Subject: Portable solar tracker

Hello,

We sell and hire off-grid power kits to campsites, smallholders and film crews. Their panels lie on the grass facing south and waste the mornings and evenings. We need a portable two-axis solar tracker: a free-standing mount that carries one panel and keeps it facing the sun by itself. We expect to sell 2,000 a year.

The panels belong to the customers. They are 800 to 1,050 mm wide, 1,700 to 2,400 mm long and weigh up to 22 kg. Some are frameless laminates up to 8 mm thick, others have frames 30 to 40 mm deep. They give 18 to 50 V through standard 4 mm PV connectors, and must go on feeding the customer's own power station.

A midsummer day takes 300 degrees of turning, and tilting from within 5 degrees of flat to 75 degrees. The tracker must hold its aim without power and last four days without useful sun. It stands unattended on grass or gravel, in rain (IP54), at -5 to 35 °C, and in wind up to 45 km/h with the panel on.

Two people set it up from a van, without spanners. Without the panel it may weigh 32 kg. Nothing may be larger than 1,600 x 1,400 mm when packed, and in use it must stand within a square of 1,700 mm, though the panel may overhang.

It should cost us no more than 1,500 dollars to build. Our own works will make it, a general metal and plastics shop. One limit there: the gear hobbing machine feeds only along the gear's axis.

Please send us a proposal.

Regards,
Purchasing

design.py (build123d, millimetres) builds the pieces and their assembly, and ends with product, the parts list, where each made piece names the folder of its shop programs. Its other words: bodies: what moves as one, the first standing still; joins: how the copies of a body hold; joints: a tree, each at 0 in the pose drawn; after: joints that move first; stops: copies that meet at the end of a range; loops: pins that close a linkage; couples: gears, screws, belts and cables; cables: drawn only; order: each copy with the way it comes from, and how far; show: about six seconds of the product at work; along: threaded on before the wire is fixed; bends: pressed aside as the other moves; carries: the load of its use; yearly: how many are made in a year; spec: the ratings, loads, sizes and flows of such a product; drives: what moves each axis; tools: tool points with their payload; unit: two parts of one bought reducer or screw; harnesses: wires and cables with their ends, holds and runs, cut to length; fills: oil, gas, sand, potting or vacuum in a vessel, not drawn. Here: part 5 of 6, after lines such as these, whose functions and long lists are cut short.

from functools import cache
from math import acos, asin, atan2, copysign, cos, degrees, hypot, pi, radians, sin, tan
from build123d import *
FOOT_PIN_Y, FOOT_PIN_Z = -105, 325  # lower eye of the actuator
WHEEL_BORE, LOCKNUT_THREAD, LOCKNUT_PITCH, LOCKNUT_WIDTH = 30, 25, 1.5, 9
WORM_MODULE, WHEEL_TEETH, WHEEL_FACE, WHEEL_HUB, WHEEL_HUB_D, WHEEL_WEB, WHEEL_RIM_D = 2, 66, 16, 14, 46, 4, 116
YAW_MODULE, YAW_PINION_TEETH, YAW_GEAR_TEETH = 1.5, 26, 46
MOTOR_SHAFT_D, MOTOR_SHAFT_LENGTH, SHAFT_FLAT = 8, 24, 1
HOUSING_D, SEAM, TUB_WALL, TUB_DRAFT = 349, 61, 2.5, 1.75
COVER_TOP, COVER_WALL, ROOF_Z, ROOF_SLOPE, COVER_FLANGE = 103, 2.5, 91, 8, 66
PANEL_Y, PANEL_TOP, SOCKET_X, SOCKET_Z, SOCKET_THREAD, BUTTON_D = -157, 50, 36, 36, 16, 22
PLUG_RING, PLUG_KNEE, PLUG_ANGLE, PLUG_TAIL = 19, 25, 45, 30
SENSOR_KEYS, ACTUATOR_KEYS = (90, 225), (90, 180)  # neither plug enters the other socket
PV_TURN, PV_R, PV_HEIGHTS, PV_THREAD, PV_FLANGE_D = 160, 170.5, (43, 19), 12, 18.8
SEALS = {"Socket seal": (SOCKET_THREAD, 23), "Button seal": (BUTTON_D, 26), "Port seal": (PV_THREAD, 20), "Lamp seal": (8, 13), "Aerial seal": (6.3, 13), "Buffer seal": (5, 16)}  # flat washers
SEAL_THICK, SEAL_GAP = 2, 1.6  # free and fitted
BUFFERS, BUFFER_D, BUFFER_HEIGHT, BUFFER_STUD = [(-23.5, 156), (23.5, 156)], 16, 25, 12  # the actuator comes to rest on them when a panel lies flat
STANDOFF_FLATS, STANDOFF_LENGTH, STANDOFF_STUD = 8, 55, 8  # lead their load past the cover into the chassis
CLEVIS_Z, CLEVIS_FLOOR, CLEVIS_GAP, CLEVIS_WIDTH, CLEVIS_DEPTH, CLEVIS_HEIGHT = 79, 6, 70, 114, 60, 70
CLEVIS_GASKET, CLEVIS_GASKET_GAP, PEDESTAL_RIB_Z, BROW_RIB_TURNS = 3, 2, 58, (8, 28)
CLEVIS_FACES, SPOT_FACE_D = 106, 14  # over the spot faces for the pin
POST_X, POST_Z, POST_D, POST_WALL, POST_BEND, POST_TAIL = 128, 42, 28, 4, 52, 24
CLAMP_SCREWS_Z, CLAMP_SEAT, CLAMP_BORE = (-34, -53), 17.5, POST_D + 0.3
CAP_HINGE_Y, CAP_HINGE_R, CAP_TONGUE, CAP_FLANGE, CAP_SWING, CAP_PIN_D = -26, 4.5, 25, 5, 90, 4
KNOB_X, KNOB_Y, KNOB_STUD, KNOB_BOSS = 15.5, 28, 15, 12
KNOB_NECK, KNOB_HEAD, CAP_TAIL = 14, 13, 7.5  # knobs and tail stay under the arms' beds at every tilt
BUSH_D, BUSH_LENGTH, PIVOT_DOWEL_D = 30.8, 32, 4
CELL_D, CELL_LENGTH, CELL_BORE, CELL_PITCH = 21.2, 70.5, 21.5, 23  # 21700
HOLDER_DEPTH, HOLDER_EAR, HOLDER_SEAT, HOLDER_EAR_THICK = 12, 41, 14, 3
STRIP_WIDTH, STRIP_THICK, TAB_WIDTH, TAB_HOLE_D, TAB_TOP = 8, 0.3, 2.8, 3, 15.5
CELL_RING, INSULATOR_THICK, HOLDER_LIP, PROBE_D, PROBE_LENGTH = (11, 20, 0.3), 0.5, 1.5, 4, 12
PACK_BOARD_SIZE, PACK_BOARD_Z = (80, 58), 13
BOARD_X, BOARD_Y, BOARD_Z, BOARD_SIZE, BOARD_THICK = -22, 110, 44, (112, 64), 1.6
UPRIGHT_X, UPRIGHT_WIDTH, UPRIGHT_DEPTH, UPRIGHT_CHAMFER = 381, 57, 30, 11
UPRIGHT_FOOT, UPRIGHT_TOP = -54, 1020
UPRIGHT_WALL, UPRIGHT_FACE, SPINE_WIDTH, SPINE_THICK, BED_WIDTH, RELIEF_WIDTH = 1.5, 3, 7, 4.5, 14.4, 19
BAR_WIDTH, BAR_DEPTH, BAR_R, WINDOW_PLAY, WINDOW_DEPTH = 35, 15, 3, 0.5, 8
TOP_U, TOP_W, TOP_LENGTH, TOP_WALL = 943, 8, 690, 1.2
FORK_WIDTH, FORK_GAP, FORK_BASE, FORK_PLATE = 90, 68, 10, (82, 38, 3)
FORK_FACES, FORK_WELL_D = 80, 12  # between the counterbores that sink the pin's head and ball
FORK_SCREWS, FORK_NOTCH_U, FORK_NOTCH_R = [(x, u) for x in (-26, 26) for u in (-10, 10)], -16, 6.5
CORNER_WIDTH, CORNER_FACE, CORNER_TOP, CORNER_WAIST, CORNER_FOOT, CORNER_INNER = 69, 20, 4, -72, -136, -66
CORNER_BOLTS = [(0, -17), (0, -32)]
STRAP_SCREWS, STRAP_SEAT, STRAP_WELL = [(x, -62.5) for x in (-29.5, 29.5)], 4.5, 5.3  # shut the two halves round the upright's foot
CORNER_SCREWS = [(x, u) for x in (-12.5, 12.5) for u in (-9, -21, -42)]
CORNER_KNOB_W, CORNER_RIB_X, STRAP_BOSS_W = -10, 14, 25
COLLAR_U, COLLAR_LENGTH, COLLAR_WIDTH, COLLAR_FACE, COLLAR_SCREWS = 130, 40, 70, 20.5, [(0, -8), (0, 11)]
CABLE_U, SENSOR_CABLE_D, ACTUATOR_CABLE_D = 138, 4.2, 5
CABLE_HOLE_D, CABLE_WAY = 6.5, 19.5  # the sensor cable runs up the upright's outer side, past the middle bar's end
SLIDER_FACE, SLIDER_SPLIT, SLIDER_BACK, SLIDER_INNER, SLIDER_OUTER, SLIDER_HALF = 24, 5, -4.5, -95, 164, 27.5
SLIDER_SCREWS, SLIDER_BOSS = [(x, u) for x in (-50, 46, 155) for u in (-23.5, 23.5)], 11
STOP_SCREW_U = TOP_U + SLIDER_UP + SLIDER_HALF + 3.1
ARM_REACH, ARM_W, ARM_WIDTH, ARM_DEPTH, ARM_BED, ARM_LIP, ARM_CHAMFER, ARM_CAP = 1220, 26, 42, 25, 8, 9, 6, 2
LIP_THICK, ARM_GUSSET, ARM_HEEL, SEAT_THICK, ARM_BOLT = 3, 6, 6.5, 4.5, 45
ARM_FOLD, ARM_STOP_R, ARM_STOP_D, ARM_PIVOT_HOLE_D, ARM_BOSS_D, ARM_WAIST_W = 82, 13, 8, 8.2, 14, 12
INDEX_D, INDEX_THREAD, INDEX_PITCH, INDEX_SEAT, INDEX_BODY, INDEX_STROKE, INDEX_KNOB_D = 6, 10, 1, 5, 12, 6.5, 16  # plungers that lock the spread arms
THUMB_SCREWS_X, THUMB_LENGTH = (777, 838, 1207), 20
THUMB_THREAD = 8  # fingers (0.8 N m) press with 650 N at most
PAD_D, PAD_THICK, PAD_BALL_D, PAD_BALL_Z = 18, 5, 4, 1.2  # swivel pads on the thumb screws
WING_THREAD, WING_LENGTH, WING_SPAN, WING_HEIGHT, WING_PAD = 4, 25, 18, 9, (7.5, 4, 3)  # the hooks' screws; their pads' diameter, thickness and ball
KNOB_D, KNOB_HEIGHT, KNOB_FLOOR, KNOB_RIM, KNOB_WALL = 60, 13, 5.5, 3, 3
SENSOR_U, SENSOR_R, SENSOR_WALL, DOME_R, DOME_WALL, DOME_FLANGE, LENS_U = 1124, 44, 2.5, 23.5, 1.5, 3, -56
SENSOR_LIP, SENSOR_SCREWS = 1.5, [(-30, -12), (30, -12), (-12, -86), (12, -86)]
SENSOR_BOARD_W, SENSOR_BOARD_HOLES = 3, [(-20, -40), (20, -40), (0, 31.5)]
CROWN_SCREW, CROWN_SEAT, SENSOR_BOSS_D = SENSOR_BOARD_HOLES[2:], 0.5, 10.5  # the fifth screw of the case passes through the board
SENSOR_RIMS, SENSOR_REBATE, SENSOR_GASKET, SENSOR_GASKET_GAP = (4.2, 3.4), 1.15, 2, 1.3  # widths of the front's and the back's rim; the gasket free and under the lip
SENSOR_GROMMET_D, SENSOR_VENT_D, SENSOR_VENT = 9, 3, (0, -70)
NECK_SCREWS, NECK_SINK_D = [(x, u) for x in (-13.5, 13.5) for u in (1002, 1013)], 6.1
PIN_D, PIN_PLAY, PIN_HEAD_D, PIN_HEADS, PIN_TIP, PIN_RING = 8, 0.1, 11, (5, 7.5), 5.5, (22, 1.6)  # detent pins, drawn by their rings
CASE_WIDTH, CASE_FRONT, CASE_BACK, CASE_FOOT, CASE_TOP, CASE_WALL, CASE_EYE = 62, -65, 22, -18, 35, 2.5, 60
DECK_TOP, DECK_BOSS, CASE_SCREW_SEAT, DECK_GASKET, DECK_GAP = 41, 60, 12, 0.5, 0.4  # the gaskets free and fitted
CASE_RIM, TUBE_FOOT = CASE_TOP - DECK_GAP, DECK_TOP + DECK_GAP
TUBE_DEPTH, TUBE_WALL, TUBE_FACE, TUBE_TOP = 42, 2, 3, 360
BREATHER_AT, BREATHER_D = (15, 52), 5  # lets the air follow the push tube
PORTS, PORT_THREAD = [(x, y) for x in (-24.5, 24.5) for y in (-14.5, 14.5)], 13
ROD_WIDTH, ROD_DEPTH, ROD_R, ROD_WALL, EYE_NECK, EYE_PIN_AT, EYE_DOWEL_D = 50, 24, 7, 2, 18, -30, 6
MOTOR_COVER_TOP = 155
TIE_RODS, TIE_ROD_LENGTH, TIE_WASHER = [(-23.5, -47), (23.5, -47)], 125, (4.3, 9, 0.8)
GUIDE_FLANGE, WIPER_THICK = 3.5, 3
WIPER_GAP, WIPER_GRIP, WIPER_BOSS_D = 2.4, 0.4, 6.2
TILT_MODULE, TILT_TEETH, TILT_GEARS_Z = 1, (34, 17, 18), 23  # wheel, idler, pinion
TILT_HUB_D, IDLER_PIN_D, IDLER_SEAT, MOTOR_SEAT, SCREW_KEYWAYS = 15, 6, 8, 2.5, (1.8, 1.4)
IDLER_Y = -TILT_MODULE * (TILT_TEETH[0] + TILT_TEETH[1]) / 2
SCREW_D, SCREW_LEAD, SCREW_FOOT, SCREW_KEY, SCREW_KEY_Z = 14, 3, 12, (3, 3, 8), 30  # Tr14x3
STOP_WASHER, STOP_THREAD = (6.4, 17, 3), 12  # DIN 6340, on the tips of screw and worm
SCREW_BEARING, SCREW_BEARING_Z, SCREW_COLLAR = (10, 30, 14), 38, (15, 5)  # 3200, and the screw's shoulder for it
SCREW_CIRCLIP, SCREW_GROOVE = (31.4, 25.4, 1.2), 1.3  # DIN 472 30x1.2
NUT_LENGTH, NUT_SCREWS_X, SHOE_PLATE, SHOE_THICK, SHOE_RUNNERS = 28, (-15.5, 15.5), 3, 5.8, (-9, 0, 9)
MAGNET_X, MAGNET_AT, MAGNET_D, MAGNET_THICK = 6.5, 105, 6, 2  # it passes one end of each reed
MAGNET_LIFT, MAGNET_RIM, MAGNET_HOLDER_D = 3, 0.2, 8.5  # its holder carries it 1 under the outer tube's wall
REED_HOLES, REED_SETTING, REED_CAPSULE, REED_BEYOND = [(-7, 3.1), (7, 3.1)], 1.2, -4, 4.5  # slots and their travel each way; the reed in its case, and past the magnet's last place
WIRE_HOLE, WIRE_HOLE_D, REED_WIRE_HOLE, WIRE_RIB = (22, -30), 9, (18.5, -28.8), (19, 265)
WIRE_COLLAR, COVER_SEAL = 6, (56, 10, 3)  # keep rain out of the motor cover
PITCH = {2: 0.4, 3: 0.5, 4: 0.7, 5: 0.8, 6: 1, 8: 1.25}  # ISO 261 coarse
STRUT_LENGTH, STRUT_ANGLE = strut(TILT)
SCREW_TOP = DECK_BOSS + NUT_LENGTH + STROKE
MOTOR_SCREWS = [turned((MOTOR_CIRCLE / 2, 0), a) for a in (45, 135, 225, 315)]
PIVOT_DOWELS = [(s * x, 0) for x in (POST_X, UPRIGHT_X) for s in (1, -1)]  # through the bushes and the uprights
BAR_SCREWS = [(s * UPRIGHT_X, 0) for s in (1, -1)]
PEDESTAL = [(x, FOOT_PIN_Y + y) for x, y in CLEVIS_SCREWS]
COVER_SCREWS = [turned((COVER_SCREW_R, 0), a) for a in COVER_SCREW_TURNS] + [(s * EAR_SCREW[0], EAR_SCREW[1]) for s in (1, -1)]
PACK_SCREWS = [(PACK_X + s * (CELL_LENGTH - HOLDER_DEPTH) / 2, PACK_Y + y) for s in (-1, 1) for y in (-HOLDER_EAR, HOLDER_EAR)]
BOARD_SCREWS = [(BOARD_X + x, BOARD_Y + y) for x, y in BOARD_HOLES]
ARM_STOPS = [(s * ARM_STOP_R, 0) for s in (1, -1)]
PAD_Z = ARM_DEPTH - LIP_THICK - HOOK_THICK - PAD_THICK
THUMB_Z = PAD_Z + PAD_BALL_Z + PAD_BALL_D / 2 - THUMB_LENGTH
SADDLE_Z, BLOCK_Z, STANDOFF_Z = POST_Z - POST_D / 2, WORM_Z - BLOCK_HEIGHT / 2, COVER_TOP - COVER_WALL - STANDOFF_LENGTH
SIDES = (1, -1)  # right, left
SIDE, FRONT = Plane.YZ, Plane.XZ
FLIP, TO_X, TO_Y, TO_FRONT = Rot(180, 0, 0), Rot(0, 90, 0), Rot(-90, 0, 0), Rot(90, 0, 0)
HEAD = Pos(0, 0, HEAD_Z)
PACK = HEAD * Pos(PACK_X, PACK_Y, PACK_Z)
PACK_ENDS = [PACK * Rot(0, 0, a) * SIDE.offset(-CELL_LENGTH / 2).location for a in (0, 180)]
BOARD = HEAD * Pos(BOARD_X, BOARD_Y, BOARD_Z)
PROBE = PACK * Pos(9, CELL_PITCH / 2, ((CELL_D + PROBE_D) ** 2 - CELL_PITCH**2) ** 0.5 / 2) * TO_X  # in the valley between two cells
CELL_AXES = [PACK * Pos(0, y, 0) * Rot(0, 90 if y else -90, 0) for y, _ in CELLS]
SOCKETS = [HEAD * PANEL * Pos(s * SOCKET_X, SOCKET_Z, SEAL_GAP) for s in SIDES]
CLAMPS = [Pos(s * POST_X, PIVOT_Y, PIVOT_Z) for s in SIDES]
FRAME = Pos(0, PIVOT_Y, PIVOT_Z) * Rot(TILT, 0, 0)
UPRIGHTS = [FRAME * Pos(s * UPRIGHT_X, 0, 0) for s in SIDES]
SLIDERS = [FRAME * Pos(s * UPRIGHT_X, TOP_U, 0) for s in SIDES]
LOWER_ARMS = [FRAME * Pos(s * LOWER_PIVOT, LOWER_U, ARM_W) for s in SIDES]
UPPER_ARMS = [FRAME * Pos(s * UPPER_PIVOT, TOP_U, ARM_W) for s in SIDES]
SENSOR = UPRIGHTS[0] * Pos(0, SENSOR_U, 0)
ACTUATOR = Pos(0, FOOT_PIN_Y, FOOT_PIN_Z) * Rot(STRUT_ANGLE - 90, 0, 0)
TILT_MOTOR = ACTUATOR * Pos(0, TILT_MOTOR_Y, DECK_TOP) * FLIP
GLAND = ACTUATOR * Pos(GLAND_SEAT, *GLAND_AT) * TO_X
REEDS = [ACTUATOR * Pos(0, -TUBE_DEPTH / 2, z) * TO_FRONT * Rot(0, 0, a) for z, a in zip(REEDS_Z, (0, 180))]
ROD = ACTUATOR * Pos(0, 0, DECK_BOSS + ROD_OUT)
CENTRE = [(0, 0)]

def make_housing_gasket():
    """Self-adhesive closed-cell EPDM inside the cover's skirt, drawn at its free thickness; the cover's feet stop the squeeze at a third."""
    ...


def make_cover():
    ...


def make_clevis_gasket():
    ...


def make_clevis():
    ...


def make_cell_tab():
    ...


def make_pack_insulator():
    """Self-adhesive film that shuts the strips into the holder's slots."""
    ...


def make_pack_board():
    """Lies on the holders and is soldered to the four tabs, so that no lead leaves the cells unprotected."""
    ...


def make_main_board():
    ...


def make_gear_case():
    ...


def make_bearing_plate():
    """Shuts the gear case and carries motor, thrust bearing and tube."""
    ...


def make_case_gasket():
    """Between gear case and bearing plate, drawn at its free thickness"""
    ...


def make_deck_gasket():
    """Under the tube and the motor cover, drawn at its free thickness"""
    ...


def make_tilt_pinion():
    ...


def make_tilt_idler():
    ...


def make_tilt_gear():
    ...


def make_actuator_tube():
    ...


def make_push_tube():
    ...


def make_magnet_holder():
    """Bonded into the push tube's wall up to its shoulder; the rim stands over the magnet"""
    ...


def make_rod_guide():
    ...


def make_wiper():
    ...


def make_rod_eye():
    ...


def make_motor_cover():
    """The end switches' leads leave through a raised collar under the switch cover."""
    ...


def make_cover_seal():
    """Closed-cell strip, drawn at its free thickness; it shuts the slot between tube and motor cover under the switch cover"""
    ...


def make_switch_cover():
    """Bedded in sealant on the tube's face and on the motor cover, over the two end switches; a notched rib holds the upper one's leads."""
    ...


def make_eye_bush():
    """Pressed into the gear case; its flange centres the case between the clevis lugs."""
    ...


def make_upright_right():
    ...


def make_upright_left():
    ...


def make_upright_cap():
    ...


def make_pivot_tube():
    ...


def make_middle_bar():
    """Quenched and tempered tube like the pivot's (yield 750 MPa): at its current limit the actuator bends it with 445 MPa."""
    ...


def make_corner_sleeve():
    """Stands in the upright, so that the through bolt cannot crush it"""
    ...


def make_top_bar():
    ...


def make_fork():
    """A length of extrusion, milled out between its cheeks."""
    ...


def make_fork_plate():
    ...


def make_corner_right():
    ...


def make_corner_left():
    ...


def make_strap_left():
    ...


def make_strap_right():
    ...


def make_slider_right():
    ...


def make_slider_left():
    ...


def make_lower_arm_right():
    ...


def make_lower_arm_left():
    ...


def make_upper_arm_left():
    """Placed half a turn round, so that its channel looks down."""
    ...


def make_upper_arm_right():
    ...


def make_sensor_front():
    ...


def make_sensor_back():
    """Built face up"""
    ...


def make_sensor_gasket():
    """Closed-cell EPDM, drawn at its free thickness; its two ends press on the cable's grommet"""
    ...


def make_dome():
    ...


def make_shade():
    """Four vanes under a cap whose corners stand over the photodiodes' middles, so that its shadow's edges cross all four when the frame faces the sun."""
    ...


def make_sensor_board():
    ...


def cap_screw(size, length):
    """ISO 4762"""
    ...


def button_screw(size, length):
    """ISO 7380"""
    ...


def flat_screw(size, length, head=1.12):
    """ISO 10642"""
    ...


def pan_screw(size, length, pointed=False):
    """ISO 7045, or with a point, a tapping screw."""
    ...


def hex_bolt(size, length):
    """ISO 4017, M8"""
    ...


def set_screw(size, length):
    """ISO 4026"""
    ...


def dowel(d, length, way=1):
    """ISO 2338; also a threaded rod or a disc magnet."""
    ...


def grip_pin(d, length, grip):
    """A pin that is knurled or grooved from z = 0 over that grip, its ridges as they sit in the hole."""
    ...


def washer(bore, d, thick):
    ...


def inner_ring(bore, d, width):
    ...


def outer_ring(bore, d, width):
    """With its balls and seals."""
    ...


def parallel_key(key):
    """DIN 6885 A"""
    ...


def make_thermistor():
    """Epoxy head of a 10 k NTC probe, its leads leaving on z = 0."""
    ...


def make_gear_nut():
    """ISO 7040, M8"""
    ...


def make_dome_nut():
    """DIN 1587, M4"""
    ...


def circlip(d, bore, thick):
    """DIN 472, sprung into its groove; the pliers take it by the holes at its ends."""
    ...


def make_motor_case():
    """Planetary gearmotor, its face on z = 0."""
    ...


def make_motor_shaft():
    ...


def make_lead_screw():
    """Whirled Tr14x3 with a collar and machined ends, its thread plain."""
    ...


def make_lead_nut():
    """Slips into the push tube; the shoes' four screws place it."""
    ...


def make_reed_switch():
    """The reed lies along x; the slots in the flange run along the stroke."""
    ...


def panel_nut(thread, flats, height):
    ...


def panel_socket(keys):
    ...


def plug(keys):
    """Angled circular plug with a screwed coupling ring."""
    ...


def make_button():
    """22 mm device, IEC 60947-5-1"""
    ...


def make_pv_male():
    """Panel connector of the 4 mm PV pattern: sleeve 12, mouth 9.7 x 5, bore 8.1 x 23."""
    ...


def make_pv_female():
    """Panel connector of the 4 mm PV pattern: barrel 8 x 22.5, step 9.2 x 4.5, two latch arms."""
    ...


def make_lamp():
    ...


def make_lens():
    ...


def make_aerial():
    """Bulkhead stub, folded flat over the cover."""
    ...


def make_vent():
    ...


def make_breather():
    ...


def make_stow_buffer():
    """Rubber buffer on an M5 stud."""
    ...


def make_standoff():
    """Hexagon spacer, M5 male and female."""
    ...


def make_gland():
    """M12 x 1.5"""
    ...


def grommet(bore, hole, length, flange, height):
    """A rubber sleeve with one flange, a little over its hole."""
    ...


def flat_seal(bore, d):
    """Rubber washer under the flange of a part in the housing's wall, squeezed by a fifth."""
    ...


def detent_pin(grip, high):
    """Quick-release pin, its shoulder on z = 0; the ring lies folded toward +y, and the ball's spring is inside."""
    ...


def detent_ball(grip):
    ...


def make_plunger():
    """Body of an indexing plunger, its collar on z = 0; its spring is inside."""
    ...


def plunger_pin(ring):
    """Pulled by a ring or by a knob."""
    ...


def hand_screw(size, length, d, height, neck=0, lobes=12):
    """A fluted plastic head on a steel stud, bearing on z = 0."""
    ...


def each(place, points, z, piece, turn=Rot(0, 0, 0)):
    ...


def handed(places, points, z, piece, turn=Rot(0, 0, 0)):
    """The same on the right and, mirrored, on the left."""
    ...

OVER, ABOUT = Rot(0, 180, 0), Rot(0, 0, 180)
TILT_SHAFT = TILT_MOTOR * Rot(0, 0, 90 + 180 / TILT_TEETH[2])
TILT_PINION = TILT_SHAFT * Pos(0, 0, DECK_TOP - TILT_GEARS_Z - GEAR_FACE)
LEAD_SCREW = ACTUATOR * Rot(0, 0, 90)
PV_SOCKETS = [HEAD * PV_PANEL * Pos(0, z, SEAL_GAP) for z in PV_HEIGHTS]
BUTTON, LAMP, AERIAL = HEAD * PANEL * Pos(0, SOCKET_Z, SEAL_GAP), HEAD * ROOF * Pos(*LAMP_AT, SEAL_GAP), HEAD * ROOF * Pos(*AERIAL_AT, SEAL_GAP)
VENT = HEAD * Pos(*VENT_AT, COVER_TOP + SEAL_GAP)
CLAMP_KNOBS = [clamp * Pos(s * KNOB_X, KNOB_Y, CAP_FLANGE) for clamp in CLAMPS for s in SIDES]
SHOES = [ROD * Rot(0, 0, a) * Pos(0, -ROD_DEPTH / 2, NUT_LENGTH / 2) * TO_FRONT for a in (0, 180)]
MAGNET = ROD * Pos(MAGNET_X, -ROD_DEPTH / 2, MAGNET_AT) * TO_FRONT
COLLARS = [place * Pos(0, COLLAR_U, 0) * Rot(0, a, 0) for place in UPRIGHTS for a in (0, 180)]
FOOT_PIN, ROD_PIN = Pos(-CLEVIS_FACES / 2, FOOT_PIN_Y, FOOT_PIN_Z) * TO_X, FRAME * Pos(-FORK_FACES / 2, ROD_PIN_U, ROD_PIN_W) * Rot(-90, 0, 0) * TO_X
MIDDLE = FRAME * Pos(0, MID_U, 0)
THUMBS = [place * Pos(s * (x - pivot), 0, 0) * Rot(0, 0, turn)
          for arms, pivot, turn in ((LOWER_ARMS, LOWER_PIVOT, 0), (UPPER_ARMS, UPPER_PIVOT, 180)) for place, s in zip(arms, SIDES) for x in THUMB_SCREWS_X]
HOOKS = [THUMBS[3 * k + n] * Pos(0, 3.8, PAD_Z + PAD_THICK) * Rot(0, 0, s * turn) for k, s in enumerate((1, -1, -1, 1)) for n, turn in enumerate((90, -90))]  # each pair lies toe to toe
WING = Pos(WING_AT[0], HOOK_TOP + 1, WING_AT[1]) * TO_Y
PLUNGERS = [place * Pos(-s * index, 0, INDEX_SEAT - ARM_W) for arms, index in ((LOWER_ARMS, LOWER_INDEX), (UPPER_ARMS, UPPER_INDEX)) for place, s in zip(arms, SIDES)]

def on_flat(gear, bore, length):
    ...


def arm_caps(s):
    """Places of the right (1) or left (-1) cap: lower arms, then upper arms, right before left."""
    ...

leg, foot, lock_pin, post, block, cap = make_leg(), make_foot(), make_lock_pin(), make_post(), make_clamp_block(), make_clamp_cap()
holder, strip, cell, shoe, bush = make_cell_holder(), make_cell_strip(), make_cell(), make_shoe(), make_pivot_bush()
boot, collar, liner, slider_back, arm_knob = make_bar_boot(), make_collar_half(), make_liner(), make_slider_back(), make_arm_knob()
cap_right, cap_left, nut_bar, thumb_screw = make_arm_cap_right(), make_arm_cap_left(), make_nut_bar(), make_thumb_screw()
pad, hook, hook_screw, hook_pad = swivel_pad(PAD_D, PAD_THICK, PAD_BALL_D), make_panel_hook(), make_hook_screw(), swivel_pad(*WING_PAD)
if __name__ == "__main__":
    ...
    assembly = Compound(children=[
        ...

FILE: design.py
        *[place * Pos(0, CLAMP_SEAT, z) * TO_Y * button_screw(6, 16) for place in CLAMPS for z in CLAMP_SCREWS_Z],  # Clamp block screw
        *[place * cap for place in CLAMPS],  # Clamp cap
        *[place * Pos(s * 20, CAP_HINGE_Y, 0) * Rot(0, -90 * s, 0) * grip_pin(CAP_PIN_D, 40, 7) for place, s in zip(CLAMPS, SIDES)],  # Cap pin
        *[place * hand_screw(5, KNOB_STUD, 23, KNOB_HEAD, KNOB_NECK) for place in CLAMP_KNOBS],  # Clamp knob
        *[place * cell for place in CELL_AXES],  # Cell
        *[place * Pos(0, 0, CELL_LENGTH / 2 - CELL_RING[2]) * washer(*CELL_RING) for place in CELL_AXES],  # Cell ring
        *[place * holder for place in PACK_ENDS],  # Cell holder
        PROBE * make_thermistor(),  # Thermistor-1
        *[place * Pos(CELL_PITCH, 0, -STRIP_THICK) * strip for place in PACK_ENDS],  # Cell strip
        *[place * Pos(-CELL_PITCH, 0, -STRIP_THICK) * make_cell_tab() for place in PACK_ENDS],  # Cell tab
        *[place * Pos(0, 0, -HOLDER_LIP - INSULATOR_THICK) * make_pack_insulator() for place in PACK_ENDS],  # Pack insulator
        PACK * Pos(0, 0, PACK_BOARD_Z) * make_pack_board(),  # Pack board-1
        *each(HEAD, PACK_SCREWS, HOLDER_SEAT + HOLDER_EAR_THICK, button_screw(4, 10)),  # Pack screw
        BOARD * make_main_board(),  # Main board-1
        *each(HEAD, BOARD_SCREWS, BOARD_Z + BOARD_THICK, pan_screw(3, 8)),  # Board screw
        SOCKETS[0] * panel_socket(SENSOR_KEYS),  # Sensor socket-1
        SOCKETS[1] * panel_socket(ACTUATOR_KEYS),  # Actuator socket-1
        *[place * Pos(0, 0, -TUB_WALL - SEAL_GAP) * FLIP * panel_nut(SOCKET_THREAD, 19, 3) for place in SOCKETS],  # Socket nut
        SOCKETS[0] * plug(SENSOR_KEYS),  # Sensor plug-1
        SOCKETS[1] * plug(ACTUATOR_KEYS),  # Actuator plug-1
        BUTTON * make_button(),  # Button-1
        BUTTON * Pos(0, 0, -TUB_WALL - SEAL_GAP) * FLIP * panel_nut(BUTTON_D, 25, 3),  # Button nut-1
        PV_SOCKETS[0] * make_pv_male(),  # PV male-1
        PV_SOCKETS[1] * make_pv_female(),  # PV female-1
        *[place * Pos(0, 0, -TUB_WALL - SEAL_GAP) * FLIP * panel_nut(PV_THREAD, 15, 4) for place in PV_SOCKETS],  # PV nut
        HEAD * Pos(0, 0, SEAM) * make_housing_gasket(),  # Housing gasket-1
        HEAD * make_cover(),  # Cover-1
        *each(HEAD, COVER_SCREWS, COVER_FLANGE, button_screw(4, 12)),  # Cover screw
        *each(HEAD, BUFFERS, STANDOFF_Z, make_standoff()),  # Standoff
        *each(HEAD, BUFFERS, COVER_TOP + SEAL_GAP, make_stow_buffer()),  # Stow buffer
        *each(HEAD, BUFFERS, COVER_TOP + SEAL_GAP, flat_seal(*SEALS["Buffer seal"])),  # Buffer seal
        LAMP * make_lamp(),  # Lamp-1
        LAMP * Pos(0, 0, -COVER_WALL - SEAL_GAP) * FLIP * panel_nut(8, 10, 2),  # Lamp nut-1
        AERIAL * make_aerial(),  # Aerial-1
        AERIAL * Pos(0, 0, -COVER_WALL - SEAL_GAP) * FLIP * panel_nut(6.3, 9, 2),  # Aerial nut-1
        VENT * make_vent(),  # Vent-1
        VENT * Pos(0, 0, -COVER_WALL - SEAL_GAP) * FLIP * panel_nut(12, 15, 4),  # Vent nut-1
        *[place * flat_seal(*SEALS["Socket seal"]) for place in SOCKETS],  # Socket seal
        BUTTON * flat_seal(*SEALS["Button seal"]),  # Button seal-1
        *[place * flat_seal(*SEALS["Port seal"]) for place in (*PV_SOCKETS, VENT)],  # Port seal
        LAMP * flat_seal(*SEALS["Lamp seal"]),  # Lamp seal-1
        AERIAL * flat_seal(*SEALS["Aerial seal"]),  # Aerial seal-1
        HEAD * Pos(0, FOOT_PIN_Y, CLEVIS_Z - CLEVIS_GASKET_GAP) * make_clevis_gasket(),  # Clevis gasket-1
        HEAD * Pos(0, FOOT_PIN_Y, CLEVIS_Z) * make_clevis(),  # Clevis-1
        *each(HEAD, PEDESTAL, CLEVIS_Z + CLEVIS_FLOOR, cap_screw(6, 20)),  # Clevis screw
        ACTUATOR * make_gear_case(),  # Gear case-1
        *each(ACTUATOR, PORTS, CASE_SCREW_SEAT, cap_screw(4, 40), FLIP),  # Case screw
        GLAND * make_gland(),  # Gland-1
        ACTUATOR * make_bearing_plate(),  # Bearing plate-1
        ACTUATOR * Pos(0, 0, CASE_RIM) * make_case_gasket(),  # Case gasket-1
        ACTUATOR * Pos(0, 0, DECK_TOP) * make_deck_gasket(),  # Deck gasket-1
        TILT_MOTOR * make_motor_case(),  # Tilt motor-1
        TILT_SHAFT * make_motor_shaft(),  # Tilt motor shaft-1
        *each(TILT_MOTOR, MOTOR_SCREWS, DECK_TOP - CASE_TOP, flat_screw(3, 12)),  # Tilt motor screw
        TILT_PINION * make_tilt_pinion(),  # Tilt pinion-1
        on_flat(TILT_PINION, MOTOR_SHAFT_D, 4) * set_screw(3, 4),  # Pinion set screw-1
        ACTUATOR * Pos(0, IDLER_Y, TILT_GEARS_Z) * Rot(0, 0, -90) * make_tilt_idler(),  # Tilt idler-1
        ACTUATOR * Pos(0, IDLER_Y, DECK_TOP - 24.5) * dowel(IDLER_PIN_D, 24),  # Idler pin-1
        LEAD_SCREW * Pos(0, 0, TILT_GEARS_Z) * make_tilt_gear(),  # Tilt gear-1
        LEAD_SCREW * Pos(SCREW_BEARING[0] / 2 - SCREW_KEYWAYS[0], 0, SCREW_KEY_Z) * parallel_key(SCREW_KEY),  # Gear key-1
        LEAD_SCREW * Pos(0, 0, TILT_GEARS_Z) * FLIP * make_gear_nut(),  # Gear nut-1
        LEAD_SCREW * make_lead_screw(),  # Lead screw-1
        LEAD_SCREW * Pos(0, 0, SCREW_TOP) * washer(*STOP_WASHER),  # Rod stop washer-1
        LEAD_SCREW * Pos(0, 0, SCREW_TOP + STOP_WASHER[2]) * cap_screw(6, 12),  # Rod stop screw-1
        ACTUATOR * Pos(0, 0, SCREW_BEARING_Z) * inner_ring(*SCREW_BEARING),  # Thrust bearing inner-1
        ACTUATOR * Pos(0, 0, SCREW_BEARING_Z) * outer_ring(*SCREW_BEARING),  # Thrust bearing outer-1
        ACTUATOR * Pos(0, 0, SCREW_BEARING_Z + SCREW_BEARING[2]) * circlip(*SCREW_CIRCLIP),  # Circlip-1
        ACTUATOR * Pos(0, 0, TUBE_FOOT) * make_actuator_tube(),  # Actuator tube-1
        ACTUATOR * Pos(BREATHER_AT[0], TUBE_DEPTH / 2, BREATHER_AT[1]) * TO_Y * make_breather(),  # Breather-1
        ACTUATOR * Pos(0, 0, TUBE_TOP) * make_rod_guide(),  # Rod guide-1
        ACTUATOR * Pos(0, 0, TUBE_TOP + GUIDE_FLANGE) * make_wiper(),  # Wiper-1
        *each(ACTUATOR, PORTS, TUBE_TOP + GUIDE_FLANGE + WIPER_GAP, button_screw(4, 16)),  # Guide screw
        ACTUATOR * Pos(0, 0, TUBE_FOOT) * make_motor_cover(),  # Motor cover-1
        ACTUATOR * Pos(0, -TUBE_DEPTH / 2, MOTOR_COVER_TOP - COVER_SEAL[1] / 2) * TO_FRONT * make_cover_seal(),  # Cover seal-1
        ACTUATOR * Pos(*WIRE_HOLE, DECK_TOP) * grommet(7, WIRE_HOLE_D, DECK_TOP - CASE_TOP, 11, 1),  # Wire grommet-1
        *each(ACTUATOR, TIE_RODS, CASE_TOP + TIE_ROD_LENGTH, dowel(4, TIE_ROD_LENGTH, -1)),  # Tie rod
        *each(ACTUATOR, TIE_RODS, MOTOR_COVER_TOP, washer(*TIE_WASHER)),  # Tie rod washer
        *each(ACTUATOR, TIE_RODS, MOTOR_COVER_TOP + TIE_WASHER[2], make_dome_nut()),  # Dome nut
        *[place * make_reed_switch() for place in REEDS],  # End switch
        *[copy for place in REEDS for copy in each(place, REED_HOLES, 3, pan_screw(3, 6))],  # End switch screw
        ACTUATOR * Pos(0, -TUBE_DEPTH / 2, MOTOR_COVER_TOP) * TO_FRONT * make_switch_cover(),  # Switch cover-1
        ROD * make_push_tube(),  # Push tube-1
        ROD * make_lead_nut(),  # Lead nut-1
        *[place * shoe for place in SHOES],  # Shoe
        *[place * Pos(x, 0, SHOE_PLATE) * flat_screw(4, 12) for place in SHOES for x in NUT_SCREWS_X],  # Shoe screw
        MAGNET * make_magnet_holder(),  # Magnet holder-1
        MAGNET * Pos(0, 0, MAGNET_LIFT) * dowel(MAGNET_D, MAGNET_THICK),  # Magnet-1
        ACTUATOR * Pos(0, 0, STRUT_LENGTH) * make_rod_eye(),  # Rod eye-1
        ACTUATOR * Pos(ROD_WIDTH / 2, 0, STRUT_LENGTH + EYE_PIN_AT) * TO_X * FLIP * grip_pin(EYE_DOWEL_D, ROD_WIDTH, ROD_WIDTH - 2),  # Eye dowel-1
        FOOT_PIN * detent_pin(CLEVIS_FACES, PIN_HEADS[0]),  # Foot pin-1
        FOOT_PIN * detent_ball(CLEVIS_FACES),  # Foot pin ball-1

        *[ACTUATOR * Rot(0, s * 90, 0) * Pos(0, 0, CASE_EYE / 2) * make_eye_bush() for s in SIDES],  # Eye bush
        ROD_PIN * detent_pin(FORK_FACES, PIN_HEADS[1]),  # Rod pin-1
        ROD_PIN * detent_ball(FORK_FACES),  # Rod pin ball-1
        UPRIGHTS[0] * make_upright_right(),  # Upright right-1
        UPRIGHTS[1] * make_upright_left(),  # Upright left-1
        UPRIGHTS[0] * Pos(-UPRIGHT_WIDTH / 2, CABLE_U, 0) * TO_X * FLIP * grommet(4.8, CABLE_HOLE_D, UPRIGHT_WALL, 8, 1),  # Cable grommet-1
        UPRIGHTS[1] * Pos(0, UPRIGHT_TOP, 0) * ABOUT * TO_FRONT * make_upright_cap(),  # Upright cap-1
        FRAME * make_pivot_tube(),  # Pivot tube-1
        *[FRAME * Pos(s * POST_X, 0, 0) * TO_X * bush for s in SIDES],  # Pivot bush
        *each(FRAME, PIVOT_DOWELS, -UPRIGHT_DEPTH / 2, dowel(PIVOT_DOWEL_D, UPRIGHT_DEPTH)),  # Pivot dowel
        MIDDLE * make_middle_bar(),  # Middle bar-1
        *each(MIDDLE, BAR_SCREWS, -UPRIGHT_DEPTH / 2, button_screw(8, 25), FLIP),  # Bar screw
        *[MIDDLE * Rot(0, 0, a) * SIDE.offset(UPRIGHT_WIDTH / 2 - UPRIGHT_X).location * boot for a in (180, 0)],  # Bar boot
        MIDDLE * make_fork(),  # Fork-1
        MIDDLE * Pos(0, 0, BAR_DEPTH / 2) * make_fork_plate(),  # Fork plate-1
        *each(MIDDLE, FORK_SCREWS, BAR_DEPTH / 2 + FORK_PLATE[2], button_screw(5, 30)),  # Fork screw
        UPRIGHTS[0] * make_corner_right(),  # Corner right-1
        UPRIGHTS[1] * make_corner_left(),  # Corner left-1
        UPRIGHTS[0] * OVER * make_strap_right(),  # Strap right-1
        UPRIGHTS[1] * OVER * make_strap_left(),  # Strap left-1
        *handed(UPRIGHTS, CORNER_BOLTS, -UPRIGHT_DEPTH / 2, make_corner_sleeve()),  # Corner sleeve
        *handed(UPRIGHTS, CORNER_BOLTS, CORNER_FACE, flat_screw(5, 45)),  # Corner bolt
        *handed(UPRIGHTS, STRAP_SCREWS, -STRAP_SEAT, cap_screw(5, 14), FLIP),  # Strap screw
        *handed(UPRIGHTS, CORNER_SCREWS, CORNER_FACE, flat_screw(3, 8)),  # Corner screw
        *[place * collar for place in COLLARS],  # Collar half
        *[copy for place in COLLARS for copy in each(place, COLLAR_SCREWS, COLLAR_FACE, flat_screw(4, 10))],  # Collar screw
        *handed(UPRIGHTS, [(0, STOP_SCREW_U)], -UPRIGHT_DEPTH / 2, cap_screw(4, 5), FLIP),  # Carriage stop screw
        SLIDERS[0] * make_slider_right(),  # Slider right-1
        SLIDERS[1] * make_slider_left(),  # Slider left-1
        SLIDERS[0] * slider_back,  # Slider back-1
        SLIDERS[1] * ABOUT * slider_back,  # Slider back-2
        *[place * Rot(0, a, 0) * liner for place in SLIDERS for a in (0, 180)],  # Liner
        *handed(SLIDERS, SLIDER_SCREWS, SLIDER_BACK, button_screw(4, 16), FLIP),  # Slider screw
        *handed(SLIDERS, CENTRE, -UPRIGHT_DEPTH / 2 - 16, hand_screw(8, 16, 22, 12), FLIP),  # Carriage lock screw
        FRAME * Pos(0, TOP_U, TOP_W) * make_top_bar(),  # Top bar-1
        LOWER_ARMS[0] * make_lower_arm_right(),  # Lower arm right-1
        LOWER_ARMS[1] * make_lower_arm_left(),  # Lower arm left-1
        UPPER_ARMS[0] * ABOUT * make_upper_arm_right(),  # Upper arm right-1
        UPPER_ARMS[1] * ABOUT * make_upper_arm_left(),  # Upper arm left-1
        *[place * cap_right for place in arm_caps(1)],  # Arm cap right
        *[place * cap_left for place in arm_caps(-1)],  # Arm cap left
        *[copy for arms in (LOWER_ARMS, UPPER_ARMS) for copy in handed(arms, ARM_STOPS, ARM_BED, grip_pin(ARM_STOP_D, 12, 6), FLIP)],  # Arm stop pin
        *[place * Pos(0, 0, THUMB_Z) * FLIP * thumb_screw for place in THUMBS],  # Thumb screw
        *[place * Pos(0, 0, PAD_Z) * pad for place in THUMBS],  # Swivel pad
        *[place * hook for place in HOOKS],  # Panel hook
        *[place * WING * hook_screw for place in HOOKS],  # Hook screw
        *[place * WING * Pos(0, 0, WING_PAD[2] / 2 + PAD_BALL_Z - WING_LENGTH) * FLIP * hook_pad for place in HOOKS],  # Hook pad
        *handed(LOWER_ARMS, CENTRE, CORNER_KNOB_W - ARM_W, hand_screw(8, ARM_BOLT, 32, 16, lobes=7), FLIP),  # Lower arm screw
        *handed(UPPER_ARMS, CENTRE, SLIDER_BACK - ARM_W, arm_knob, FLIP),  # Arm knob
        *handed(UPPER_ARMS, CENTRE, SLIDER_BACK - KNOB_FLOOR - ARM_W, hex_bolt(8, ARM_BOLT), FLIP),  # Arm knob bolt
        *[place * make_plunger() for place in PLUNGERS[:2]],  # Ring plunger
        *[place * plunger_pin(True) for place in PLUNGERS[:2]],  # Ring plunger pin
        *[place * make_plunger() for place in PLUNGERS[2:]],  # Knob plunger
        *[place * plunger_pin(False) for place in PLUNGERS[2:]],  # Knob plunger pin
        SENSOR * make_sensor_front(),  # Sensor front-1
        SENSOR * OVER * make_sensor_back(),  # Sensor back-1
        SENSOR * Pos(0, 0, SENSOR_LIP + SENSOR_GASKET_GAP - SENSOR_GASKET) * make_sensor_gasket(),  # Sensor gasket-1
        UPRIGHTS[0] * Pos(0, UPRIGHT_TOP - 0.4, 0) * TO_FRONT * grommet(SENSOR_CABLE_D, SENSOR_GROMMET_D, 5, 11, 1),  # Sensor grommet-1
        SENSOR * OVER * Pos(*SENSOR_VENT, UPRIGHT_DEPTH / 2) * make_breather(),  # Breather-2
        *[copy for places, seat in ((SENSOR_SCREWS, SENSOR_WALL), (CROWN_SCREW, CROWN_SEAT)) for copy in each(SENSOR, places, -seat, pan_screw(2.9, 13, True), FLIP)],  # Sensor screw
        SENSOR * Pos(0, 0, UPRIGHT_DEPTH / 2) * make_dome(),  # Dome-1
        SENSOR * Pos(0, 0, SENSOR_BOARD_W) * make_sensor_board(),  # Sensor board-1
        *each(SENSOR, SENSOR_BOARD_HOLES[:2], SENSOR_BOARD_W, pan_screw(2.9, 9.5, True), FLIP),  # Sensor board screw
        SENSOR * Pos(0, 0, SENSOR_BOARD_W + BOARD_THICK) * make_shade(),  # Shade-1
        SENSOR * Pos(0, LENS_U, UPRIGHT_DEPTH / 2) * make_lens(),  # Lens-1
        *each(UPRIGHTS[0], NECK_SCREWS, UPRIGHT_DEPTH / 2, flat_screw(3, 10, 1)),  # Neck screw
    ])


# ================================================================ product
def at(place, *point):
    return list((place * Pos(*(point or (0, 0, 0)))).position)


def way(place, *direction):
    return list(Vector(at(place, *(direction or (0, 0, 1)))) - place.position)


def copies(name, last, first=1):
    return [f"{name}-{k}" for k in range(first, last + 1)]


def made(material, finish, *names, **more):
    return {name: {"folder": name.lower().replace(" ", "_"), "material": material, "finish": finish, **more} for name in names}


def thread(male, d, pitch, start, end):
    return {"threads": [{"male": male, "d": d, "pitch": pitch, "from": [0, 0, start], "to": [0, 0, end]}]}


def unit(name, material, finish, grams, **more):
    return {"bought": name, "material": material, "finish": finish, "grams": grams, **more}


def hinge(name, on, moves, place, axis=(0, 0, 1), **more):
    return {"name": name, "type": "hinge", "on": on, "moves": moves, "at": at(place), "axis": way(place, *axis), **more}


def put(names, come=None, travel=60):
    step = {"put": [names] if isinstance(names, str) else names}
    return {**step, "from": come, "travel": travel} if come else step


def sealed(copy, seal, place):
    """A seal goes under the flange, then both go into the wall."""
    return [{"group": seal.lower(), "steps": [put(copy), put(seal, way(place, *DOWN), 30)]}, put(f"@{seal.lower()}", way(place))]


def hook_group(n):
    """The pad is snapped on inside the jaw, and keeps the screw captive."""
    place = HOOKS[n - 1]
    return {"group": f"hook {n}", "steps": [put(f"Panel hook-{n}"), put(f"Hook screw-{n}", way(place * WING), 30), {"put": [f"Hook pad-{n}"], "path": [way(place, 0, -6, 0), way(place, 0, 0, 20)]}]}


def headers(*refs, **more):
    return {ref: {"board": "Main board-1", "ref": ref, **more} for ref in refs}


def terminal(copy, kind, place, point, out, row=(1, 0, 0), **more):
    return {"on": copy, "by": kind, "at": at(place, *point), "out": way(place, *out), "row": way(place, *row), **more}


def plug_end(k):
    (name, poles, _), tail = LINKS[k], SOCKETS[k] * Pos(0, 0, PLUG_KNEE) * Rot(PLUG_ANGLE, 0, 0)
    return {"on": f"{name} socket-1", "drawn": f"{name} plug-1", "after": f"{name} plug-1", "by": f"M12 {poles}", "at": at(tail, 0, 0, PLUG_TAIL), "out": way(tail), "fitted_in_place": True}


def inside(*point):
    return at(HEAD, *point)


def back(direction):
    return [-v for v in direction]


UP, DOWN, RIGHT, LEFT, AHEAD, BEHIND = [0, 0, 1], [0, 0, -1], [1, 0, 0], [-1, 0, 0], [0, -1, 0], [0, 1, 0]
SUNWARD, SHADEWARD, UPSLOPE = way(FRAME), way(FRAME, 0, 0, -1), way(FRAME, 0, 1, 0)
OUTWARD, INWARD, MOTOR_SIDE = way(ACTUATOR), way(ACTUATOR, 0, 0, -1), way(ACTUATOR, 0, -1, 0)
HANDS = ("right", "left")
LINKS = [("Sensor", 4, "A"), ("Actuator", 5, "B")]  # poles and coding of socket and plug
ARMS = [f"{level} arm {hand}" for level in ("lower", "upper") for hand in HANDS]
ARM_SEATS = [f"{seat} {hand}-1" for seat in ("Corner", "Slider") for hand in HANDS]
ARM_LOCKS = [[f"{kind} plunger-{k}", f"{kind} plunger pin-{k}"] for kind in ("Ring", "Knob") for k in (1, 2)]
ANODISED, POWDER, MOULDED = "#38393c anodised", "#303134 paint", "#2c2d30 plastic"
GEARMOTOR = "DC motor 12 V 32 W with planetary gear head, 36 mm, 80 rpm, 2.5 N m, with leads"
SCREW_SET = "lead screw Tr14x3 x 260, whirled, with collar and block nut"
MICROSWITCH = "lever microswitch 20 x 10 x 6.4, changeover, tags COM NO NC, gold-clad contacts, 30 V 1 A"
YAW_RATIO = WHEEL_TEETH * YAW_GEAR_TEETH / YAW_PINION_TEETH
TILT_RATIO = TILT_TEETH[0] / TILT_TEETH[2]
SENSOR_NETS = [("+3V3", "brown"), ("SDA", "white"), ("GND", "black"), ("SCL", "green")]
ACTUATOR_NETS = [("TILT_A", "red", 3), ("TILT_B", "blue", 3), ("TILT_LOW", "white", 0.01), ("TILT_HIGH", "yellow", 0.01), ("GND", "black", 0.01)]
KNOB_OUT = 360 * (KNOB_STUD + 1) / PITCH[5]

product = {
    "name": "Portable two-axis solar tracker",
    "yearly": 2000,
    "pieces": {
        **made("aluminium A380", POWDER, "Hub", "Pan", "Chassis", "Clevis", "Clamp block", "Clamp cap", "Gear case", "Bearing plate", "Rod eye",
               "Corner right", "Corner left", "Strap right", "Strap left", "Slider right", "Slider left", "Slider back"),
        **made("aluminium 6063-T6", ANODISED, "Leg", "Upright right", "Upright left", "Top bar", "Actuator tube", "Push tube", *[name.capitalize() for name in ARMS]),
        **made("aluminium 6061-T6", ANODISED, "Fork", "Panel hook"),
        **made("aluminium 6061-T6", "aluminium", "Worm block", "Nut bar"),
        **made("structural steel S355", POWDER, "Post"),
        **made("alloy steel 42CrMo4", POWDER, "Pivot tube", "Middle bar"),
        **made("mild steel S235", POWDER, "Fork plate"),
        **made("mild steel S235", "zinc steel", "Motor plate", "Switch plate", "Bearing spacer"),
        **made("steel C45", "blackened steel", "Worm", "Yaw pinion", "Yaw gear", "Tilt pinion", "Tilt gear"),
        **made("steel C45", "zinc steel", "Kingpin"),
        **made("stainless steel 304", "stainless steel", "Corner sleeve", "Post sleeve"),
        **made("phosphor bronze", "bronze", "Worm wheel", "Tilt idler"),
        **made("nickel alloy 200", "nickel", "Cell strip", "Cell tab"),
        **made("PA6-GF30", MOULDED, "Foot", "Arm knob"),
        **made("ASA", MOULDED, "Cover", "Motor cover", "Switch cover", "Sensor front", "Sensor back", "Shade", "Collar half", "Magnet holder"),
        **made("TPE", MOULDED, "Upright cap", "Arm cap right", "Arm cap left"),
        **made("acetal (POM)", "black plastic", "Pivot bush", "Eye bush", "Shoe", "Rod guide", "Liner"),
        **made("PC-ABS V0", "black plastic", "Cell holder"),
        **made("PC", "clear", "Dome"),
        **made("PC", "black plastic", "Pack insulator"),
        **made("rubber EPDM", MOULDED, "Bar boot", "Wiper"),
        **made("rubber NBR", MOULDED, "Case gasket", "Deck gasket"),
        **made("foam", "black rubber", "Housing gasket", "Clevis gasket", "Cover seal", "Sensor gasket"),
        **made("FR4", "green plastic", "Main board", "Pack board", "Sensor board"),
        **{name: {"bought": size, "material": "stainless steel 304", "finish": "blackened steel"} for name, size in {
            "Foot screw": "TAPPING 4.8x22", "Pan screw": "ISO4762 M6x16", "Kingpin screw": "ISO10642 M8x16", "Clamp block screw": "ISO7380 M6x16",
            "Cover screw": "ISO7380 M4x12", "Clevis screw": "ISO4762 M6x20", "Case screw": "ISO4762 M4x40",
            "Guide screw": "ISO7380 M4x16", "Tie rod": f"ROD M4x{TIE_ROD_LENGTH}", "Dome nut": "DIN1587 M4", "Pivot dowel": "ISO2338 4x30",
            "Bar screw": "ISO7380 M8x25", "Fork screw": "ISO7380 M5x30", "Corner bolt": "ISO10642 M5x45", "Corner screw": "ISO10642 M3x8", "Collar screw": "ISO10642 M4x10",
            "Carriage stop screw": "ISO4762 M4x5", "Slider screw": "ISO7380 M4x16", "Arm knob bolt": f"ISO4017 M8x{ARM_BOLT}", "End switch screw": "ISO7045 M3x6",
            "Strap screw": "ISO4762 M5x14", "Sensor screw": "TAPPING 2.9x13", "Neck screw": "WOOD 3x10"}.items()},  # the neck screws are countersunk screws for plastics
        **{name: {"bought": size} for name, size in {
            "Yaw bearing inner": "BEARING 6008", "Yaw bearing outer": "BEARING 6008", "Worm bearing inner": "BEARING 6201", "Worm bearing outer": "BEARING 6201",
            "Cam pin": "ISO2338 8x24", "Block screw": "ISO7380 M6x60", "Motor plate screw": "ISO7380 M4x10", "Yaw motor screw": "ISO7380 M3x8", "Gear set screw": "ISO4026 M4x6",
            "Switch plate screw": "ISO7380 M4x10", "Switch screw": "ISO7045 M2x10", "Post screw": "ISO4762 M6x40", "Pack screw": "ISO7380 M4x10", "Board screw": "ISO7045 M3x8",
            "Tilt motor screw": "ISO10642 M3x12", "Pinion set screw": "ISO4026 M3x4", "Idler pin": "ISO2338 6x24", "Gear nut": "ISO7040 M8",
            "Rod stop screw": "ISO4762 M6x12", "Worm screw": "ISO4762 M6x12", "Tie rod washer": "NYLON M4", "Shoe screw": "ISO10642 M4x12", "Magnet": "MAGNET 6x2", "Sensor board screw": "TAPPING 2.9x9.5"}.items()},
        **{name: unit(f"flat sealing washer {bore} x {d} x {SEAL_THICK}", "rubber EPDM", "black rubber", 0.4) for name, (bore, d) in SEALS.items()},
        "Gland": {"bought": "GLAND M12", "finish": "black plastic"},
        "Lock pin": unit("ball detent pin 6 x 60 with flat grip", "stainless steel 17-4PH", "dark grey paint", 15),
        **{name + part: unit(f"ball detent pin {PIN_D} x {grip} with pull ring", "stainless steel 17-4PH", "blackened steel", mass)
           for name, grip, grams in (("Foot pin", CLEVIS_FACES, 47), ("Rod pin", FORK_FACES, 39)) for part, mass in (("", grams), (" ball", 0.1))},
        "Leg pin": unit("hardened hinge pin 8 x 52, one end knurled", "stainless steel 420", "blackened steel", 20),
        "Leg label": unit("self-adhesive outdoor label 120 x 16, printed: never leave unstaked", "PET", "#e8b820 plastic", 0.8),
        "Cap pin": unit("hinge pin 4 x 40, one end knurled", "stainless steel 303", "blackened steel", 4),
        "Eye dowel": unit("grooved pin ISO 8740 6x50", "stainless steel 303", "blackened steel", 11),
        "Arm stop pin": unit("grooved pin ISO 8745 8x12", "stainless steel 303", "blackened steel", 4.7),
        **{name: unit("hardened washer DIN 6340 6.4 x 17 x 3", "steel C45", "blackened steel", 4.6) for name in ("Rod stop washer", "Worm washer")},
        "Ring dowel": unit("ground hollow dowel 8 x 10 for M6", "steel C45", "steel", 1.6),
        "Standoff": unit("hexagon spacer M5x55, male and female", "free-cutting steel 11SMnPb30", "zinc steel", 24,
                         threads=thread(True, 5, 0.8, 0, -STANDOFF_STUD)["threads"] + thread(False, 5, 0.8, STANDOFF_LENGTH, STANDOFF_LENGTH - 10)["threads"]),
        **{f"{kind} plunger{part}": unit(f"spring indexing plunger M10x1, pin 6, with pull {kind.lower()}", "stainless steel 303", "blackened steel", grams, **more) for kind in ("Ring", "Knob")
           for part, grams, more in (("", 13, thread(True, INDEX_THREAD, INDEX_PITCH, 0, ARM_W - INDEX_SEAT - 0.5)), (" pin", 10, {}))},
        "Spirit level": unit("block vial 12 x 12 x 12", "acrylic", "light grey plastic", 2),
        "Wheel key": unit("parallel key DIN 6885 A 8x7x25", "steel C45", "steel", 10),
        "Yaw seal": unit("radial shaft seal DIN 3760 A 50x68x8", "rubber NBR", "black rubber", 14),
        "Yaw circlip": unit("circlip DIN 472 68x2.5", "spring steel", "blackened steel", 21, flexible=True),
        "Thermistor": unit("NTC thermistor 10 k, epoxy head 4 x 12, with leads", "cast epoxy", "black plastic", 0.3),
        "Gear key": unit("parallel key DIN 6885 A 3x3x8", "steel C45", "steel", 0.5),
        "Locknut": unit("self-locking shaft nut KMK 5, M25x1.5", "steel C45", "zinc steel", 30, **thread(False, LOCKNUT_THREAD, LOCKNUT_PITCH, 0, LOCKNUT_WIDTH)),
        "Circlip": unit("circlip DIN 472 30x1.2", "spring steel", "blackened steel", 2, flexible=True),
        "Worm circlip": unit("circlip DIN 472 32x1.2", "spring steel", "blackened steel", 2.4, flexible=True),
        "Fixed bearing inner": unit("double-row angular contact ball bearing 3201-2RS", "bearing steel 100Cr6", "steel", 18),
        "Fixed bearing outer": unit("double-row angular contact ball bearing 3201-2RS", "bearing steel 100Cr6", "steel", 40),
        "Thrust bearing inner": unit("double-row angular contact ball bearing 3200-2RS", "bearing steel 100Cr6", "steel", 14),
        "Thrust bearing outer": unit("double-row angular contact ball bearing 3200-2RS", "bearing steel 100Cr6", "steel", 36),
        **{name: unit(GEARMOTOR, "mild steel S235", "zinc steel", 410, threads=[{"male": False, "d": 3, "pitch": 0.5, "from": [x, y, 0], "to": [x, y, -7]} for x, y in MOTOR_SCREWS]) for name in ("Yaw motor", "Tilt motor")},
        **{name: unit(GEARMOTOR, "steel C45", "steel", 14) for name in ("Yaw motor shaft", "Tilt motor shaft")},
        "Lead screw": unit(SCREW_SET, "steel C45", "steel", 225, threads=thread(True, 8, 1.25, TILT_GEARS_Z + 1, SCREW_FOOT)["threads"] + thread(False, 6, 1, SCREW_TOP, SCREW_TOP - STOP_THREAD)["threads"]),
        "Lead nut": unit(SCREW_SET, "phosphor bronze", "bronze", 175, threads=[{"male": False, "d": 4, "pitch": 0.7, "from": [x, -10, NUT_LENGTH / 2], "to": [x, 10, NUT_LENGTH / 2]} for x in NUT_SCREWS_X]),
        "Limit switch": unit(MICROSWITCH, "PBT-GF30", "black plastic", 2),
        "Switch lever": unit(MICROSWITCH, "stainless spring steel 301", "stainless steel", 0.2, flexible=True),
        "End switch": unit("flat-pack reed switch 23 x 14 x 6 with slots and solder tags, normally open, 15 to 20 AT, 100 V 0.5 A", "PA6-GF30", "black plastic", 4),
        "Cell": unit("lithium-ion cell 21700 NCM, 3.6 V 5000 mAh", "steel DC01", "#3f8f5a plastic", 69),
        "Cell ring": unit("self-adhesive insulating ring 11 x 20 x 0.3", "PET", "white plastic", 0.1),
        **{f"{name} socket": unit(f"sealed circular panel socket M16, {poles} poles, 60 V 5 A, coding {code}", "PA6", "black plastic", 10,
                                  threads=thread(True, SOCKET_THREAD, 1, 0, -12)["threads"] + thread(True, 18, 1, 3, 13)["threads"]) for name, poles, code in LINKS},
        "Socket nut": unit("panel nut M16x1", "PA6", "black plastic", 1, **thread(False, SOCKET_THREAD, 1, 0, 3)),
        **{f"{name} plug": unit(f"sealed circular plug, angled, {poles} poles, 60 V 5 A, coding {code}", "PA6", "#22346e plastic", 20, **thread(False, 18, 1, 3.5, 13)) for name, poles, code in LINKS},
        "Button": unit("sealed latching push switch 22 mm, on-off, 24 V 10 A", "PA6", "dark grey plastic", 16, **thread(True, BUTTON_D, 1, 0, -14)),
        "Button nut": unit("panel nut M22x1", "brass C360", "nickel", 4, **thread(False, BUTTON_D, 1, 0, 3)),
        "PV male": unit("PV panel connector 4 mm, male, M12, 1000 V 30 A", "PC", "black plastic", 9, **thread(True, PV_THREAD, 1.5, 0, -14)),
        "PV female": unit("PV panel connector 4 mm, female, M12, 1000 V 30 A", "PC", "black plastic", 9, **thread(True, PV_THREAD, 1.5, 0, -14)),
        **{name: unit("panel nut M12x1.5", "PA6", "black plastic", 1, **thread(False, 12, 1.5, 0, 4)) for name in ("PV nut", "Vent nut")},
        "Lamp": unit("sealed panel LED 8 mm with leads, 3 V 0.03 W", "PC", "light grey plastic", 2, **thread(True, 8, 0.75, 0, -8)),
        "Lamp nut": unit("panel nut M8x0.75", "brass C360", "nickel", 0.6, **thread(False, 8, 0.75, 0, 2)),
        "Aerial": unit("2.4 GHz bulkhead stub aerial, angled, with coax lead", "TPE", "black plastic", 8, **thread(True, 6.3, 0.7, 0, -8)),
        "Aerial nut": unit("panel nut 1/4-36", "brass C360", "brass", 0.6, **thread(False, 6.3, 0.7, 0, 2)),
        "Vent": unit("membrane breather M12x1.5 with rain cap", "PA6", MOULDED, 5, **thread(True, 12, 1.5, 0, -8)),
        "Breather": unit("self-adhesive membrane vent 12 mm on polyester backing", "PET", "black plastic", 0.05),
        "Lens": unit("flanged light pipe 8 mm", "PC", "#d8d2b8 plastic", 1),
        "Stow buffer": unit("rubber buffer 16 x 25 on a stud M5x12, 70 Shore A", "rubber EPDM", "black rubber", 9, **thread(True, 5, 0.8, 0, -BUFFER_STUD)),
        "Post grommet": unit("sleeve grommet 28 x 31", "rubber EPDM", "black rubber", 2),
        "Post bung": unit("rubber stopper 20 x 12", "rubber EPDM", "black rubber", 5),
        "Cable grommet": unit("sleeve grommet 4.8 x 6.5", "rubber EPDM", "black rubber", 0.08),
        "Sensor grommet": unit("sleeve grommet 4 x 9", "rubber EPDM", "black rubber", 0.4),
        "Wire grommet": unit("sleeve grommet 7 x 9", "rubber EPDM", "black rubber", 0.3),
        "Clamp knob": unit("high thumb screw M5x15, head 23", "stainless steel 304", MOULDED, 10, **thread(True, 5, 0.8, 0, -KNOB_STUD)),
        "Thumb screw": unit("thumb screw M8x20 with ball end, head 22", "stainless steel 304", MOULDED, 11, **thread(True, THUMB_THREAD, PITCH[THUMB_THREAD], 0, PAD_BALL_D - THUMB_LENGTH)),
        "Hook screw": unit("wing screw M4x25 with ball end", "stainless steel 304", "blackened steel", 5, **thread(True, WING_THREAD, PITCH[WING_THREAD], 0, WING_PAD[2] - WING_LENGTH)),
        "Hook pad": unit("snap-on thrust pad 7.5 x 4 for a ball end", "PA6-GF30", "black plastic", 0.2),
        "Swivel pad": unit("snap-on thrust pad 18 x 5 for a ball end", "acetal (POM)", "black plastic", 1.3),
        "Carriage lock screw": unit("thumb screw M8x16, head 22, nylon tip", "stainless steel 304", MOULDED, 14, **thread(True, 8, 1.25, 0, -16)),
        "Lower arm screw": unit(f"star knob screw DIN 6336 32 M8x{ARM_BOLT}", "stainless steel 304", MOULDED, 30, **thread(True, 8, 1.25, 0, -ARM_BOLT)),
    },
    # The hand screws of carriage and arms stand tightened, as one with what they are screwed into
    "bodies": {
        "stand": ["Hub-1"],
        **{f"leg {k}": [f"Leg-{k}", f"Leg label-{k}", f"Foot-{k}", *copies("Foot screw", 2 * k, 2 * k - 1)] for k in (1, 2, 3, 4)},
        **{f"lock pin {k}": [f"Lock pin-{k}"] for k in (1, 2, 3, 4)},
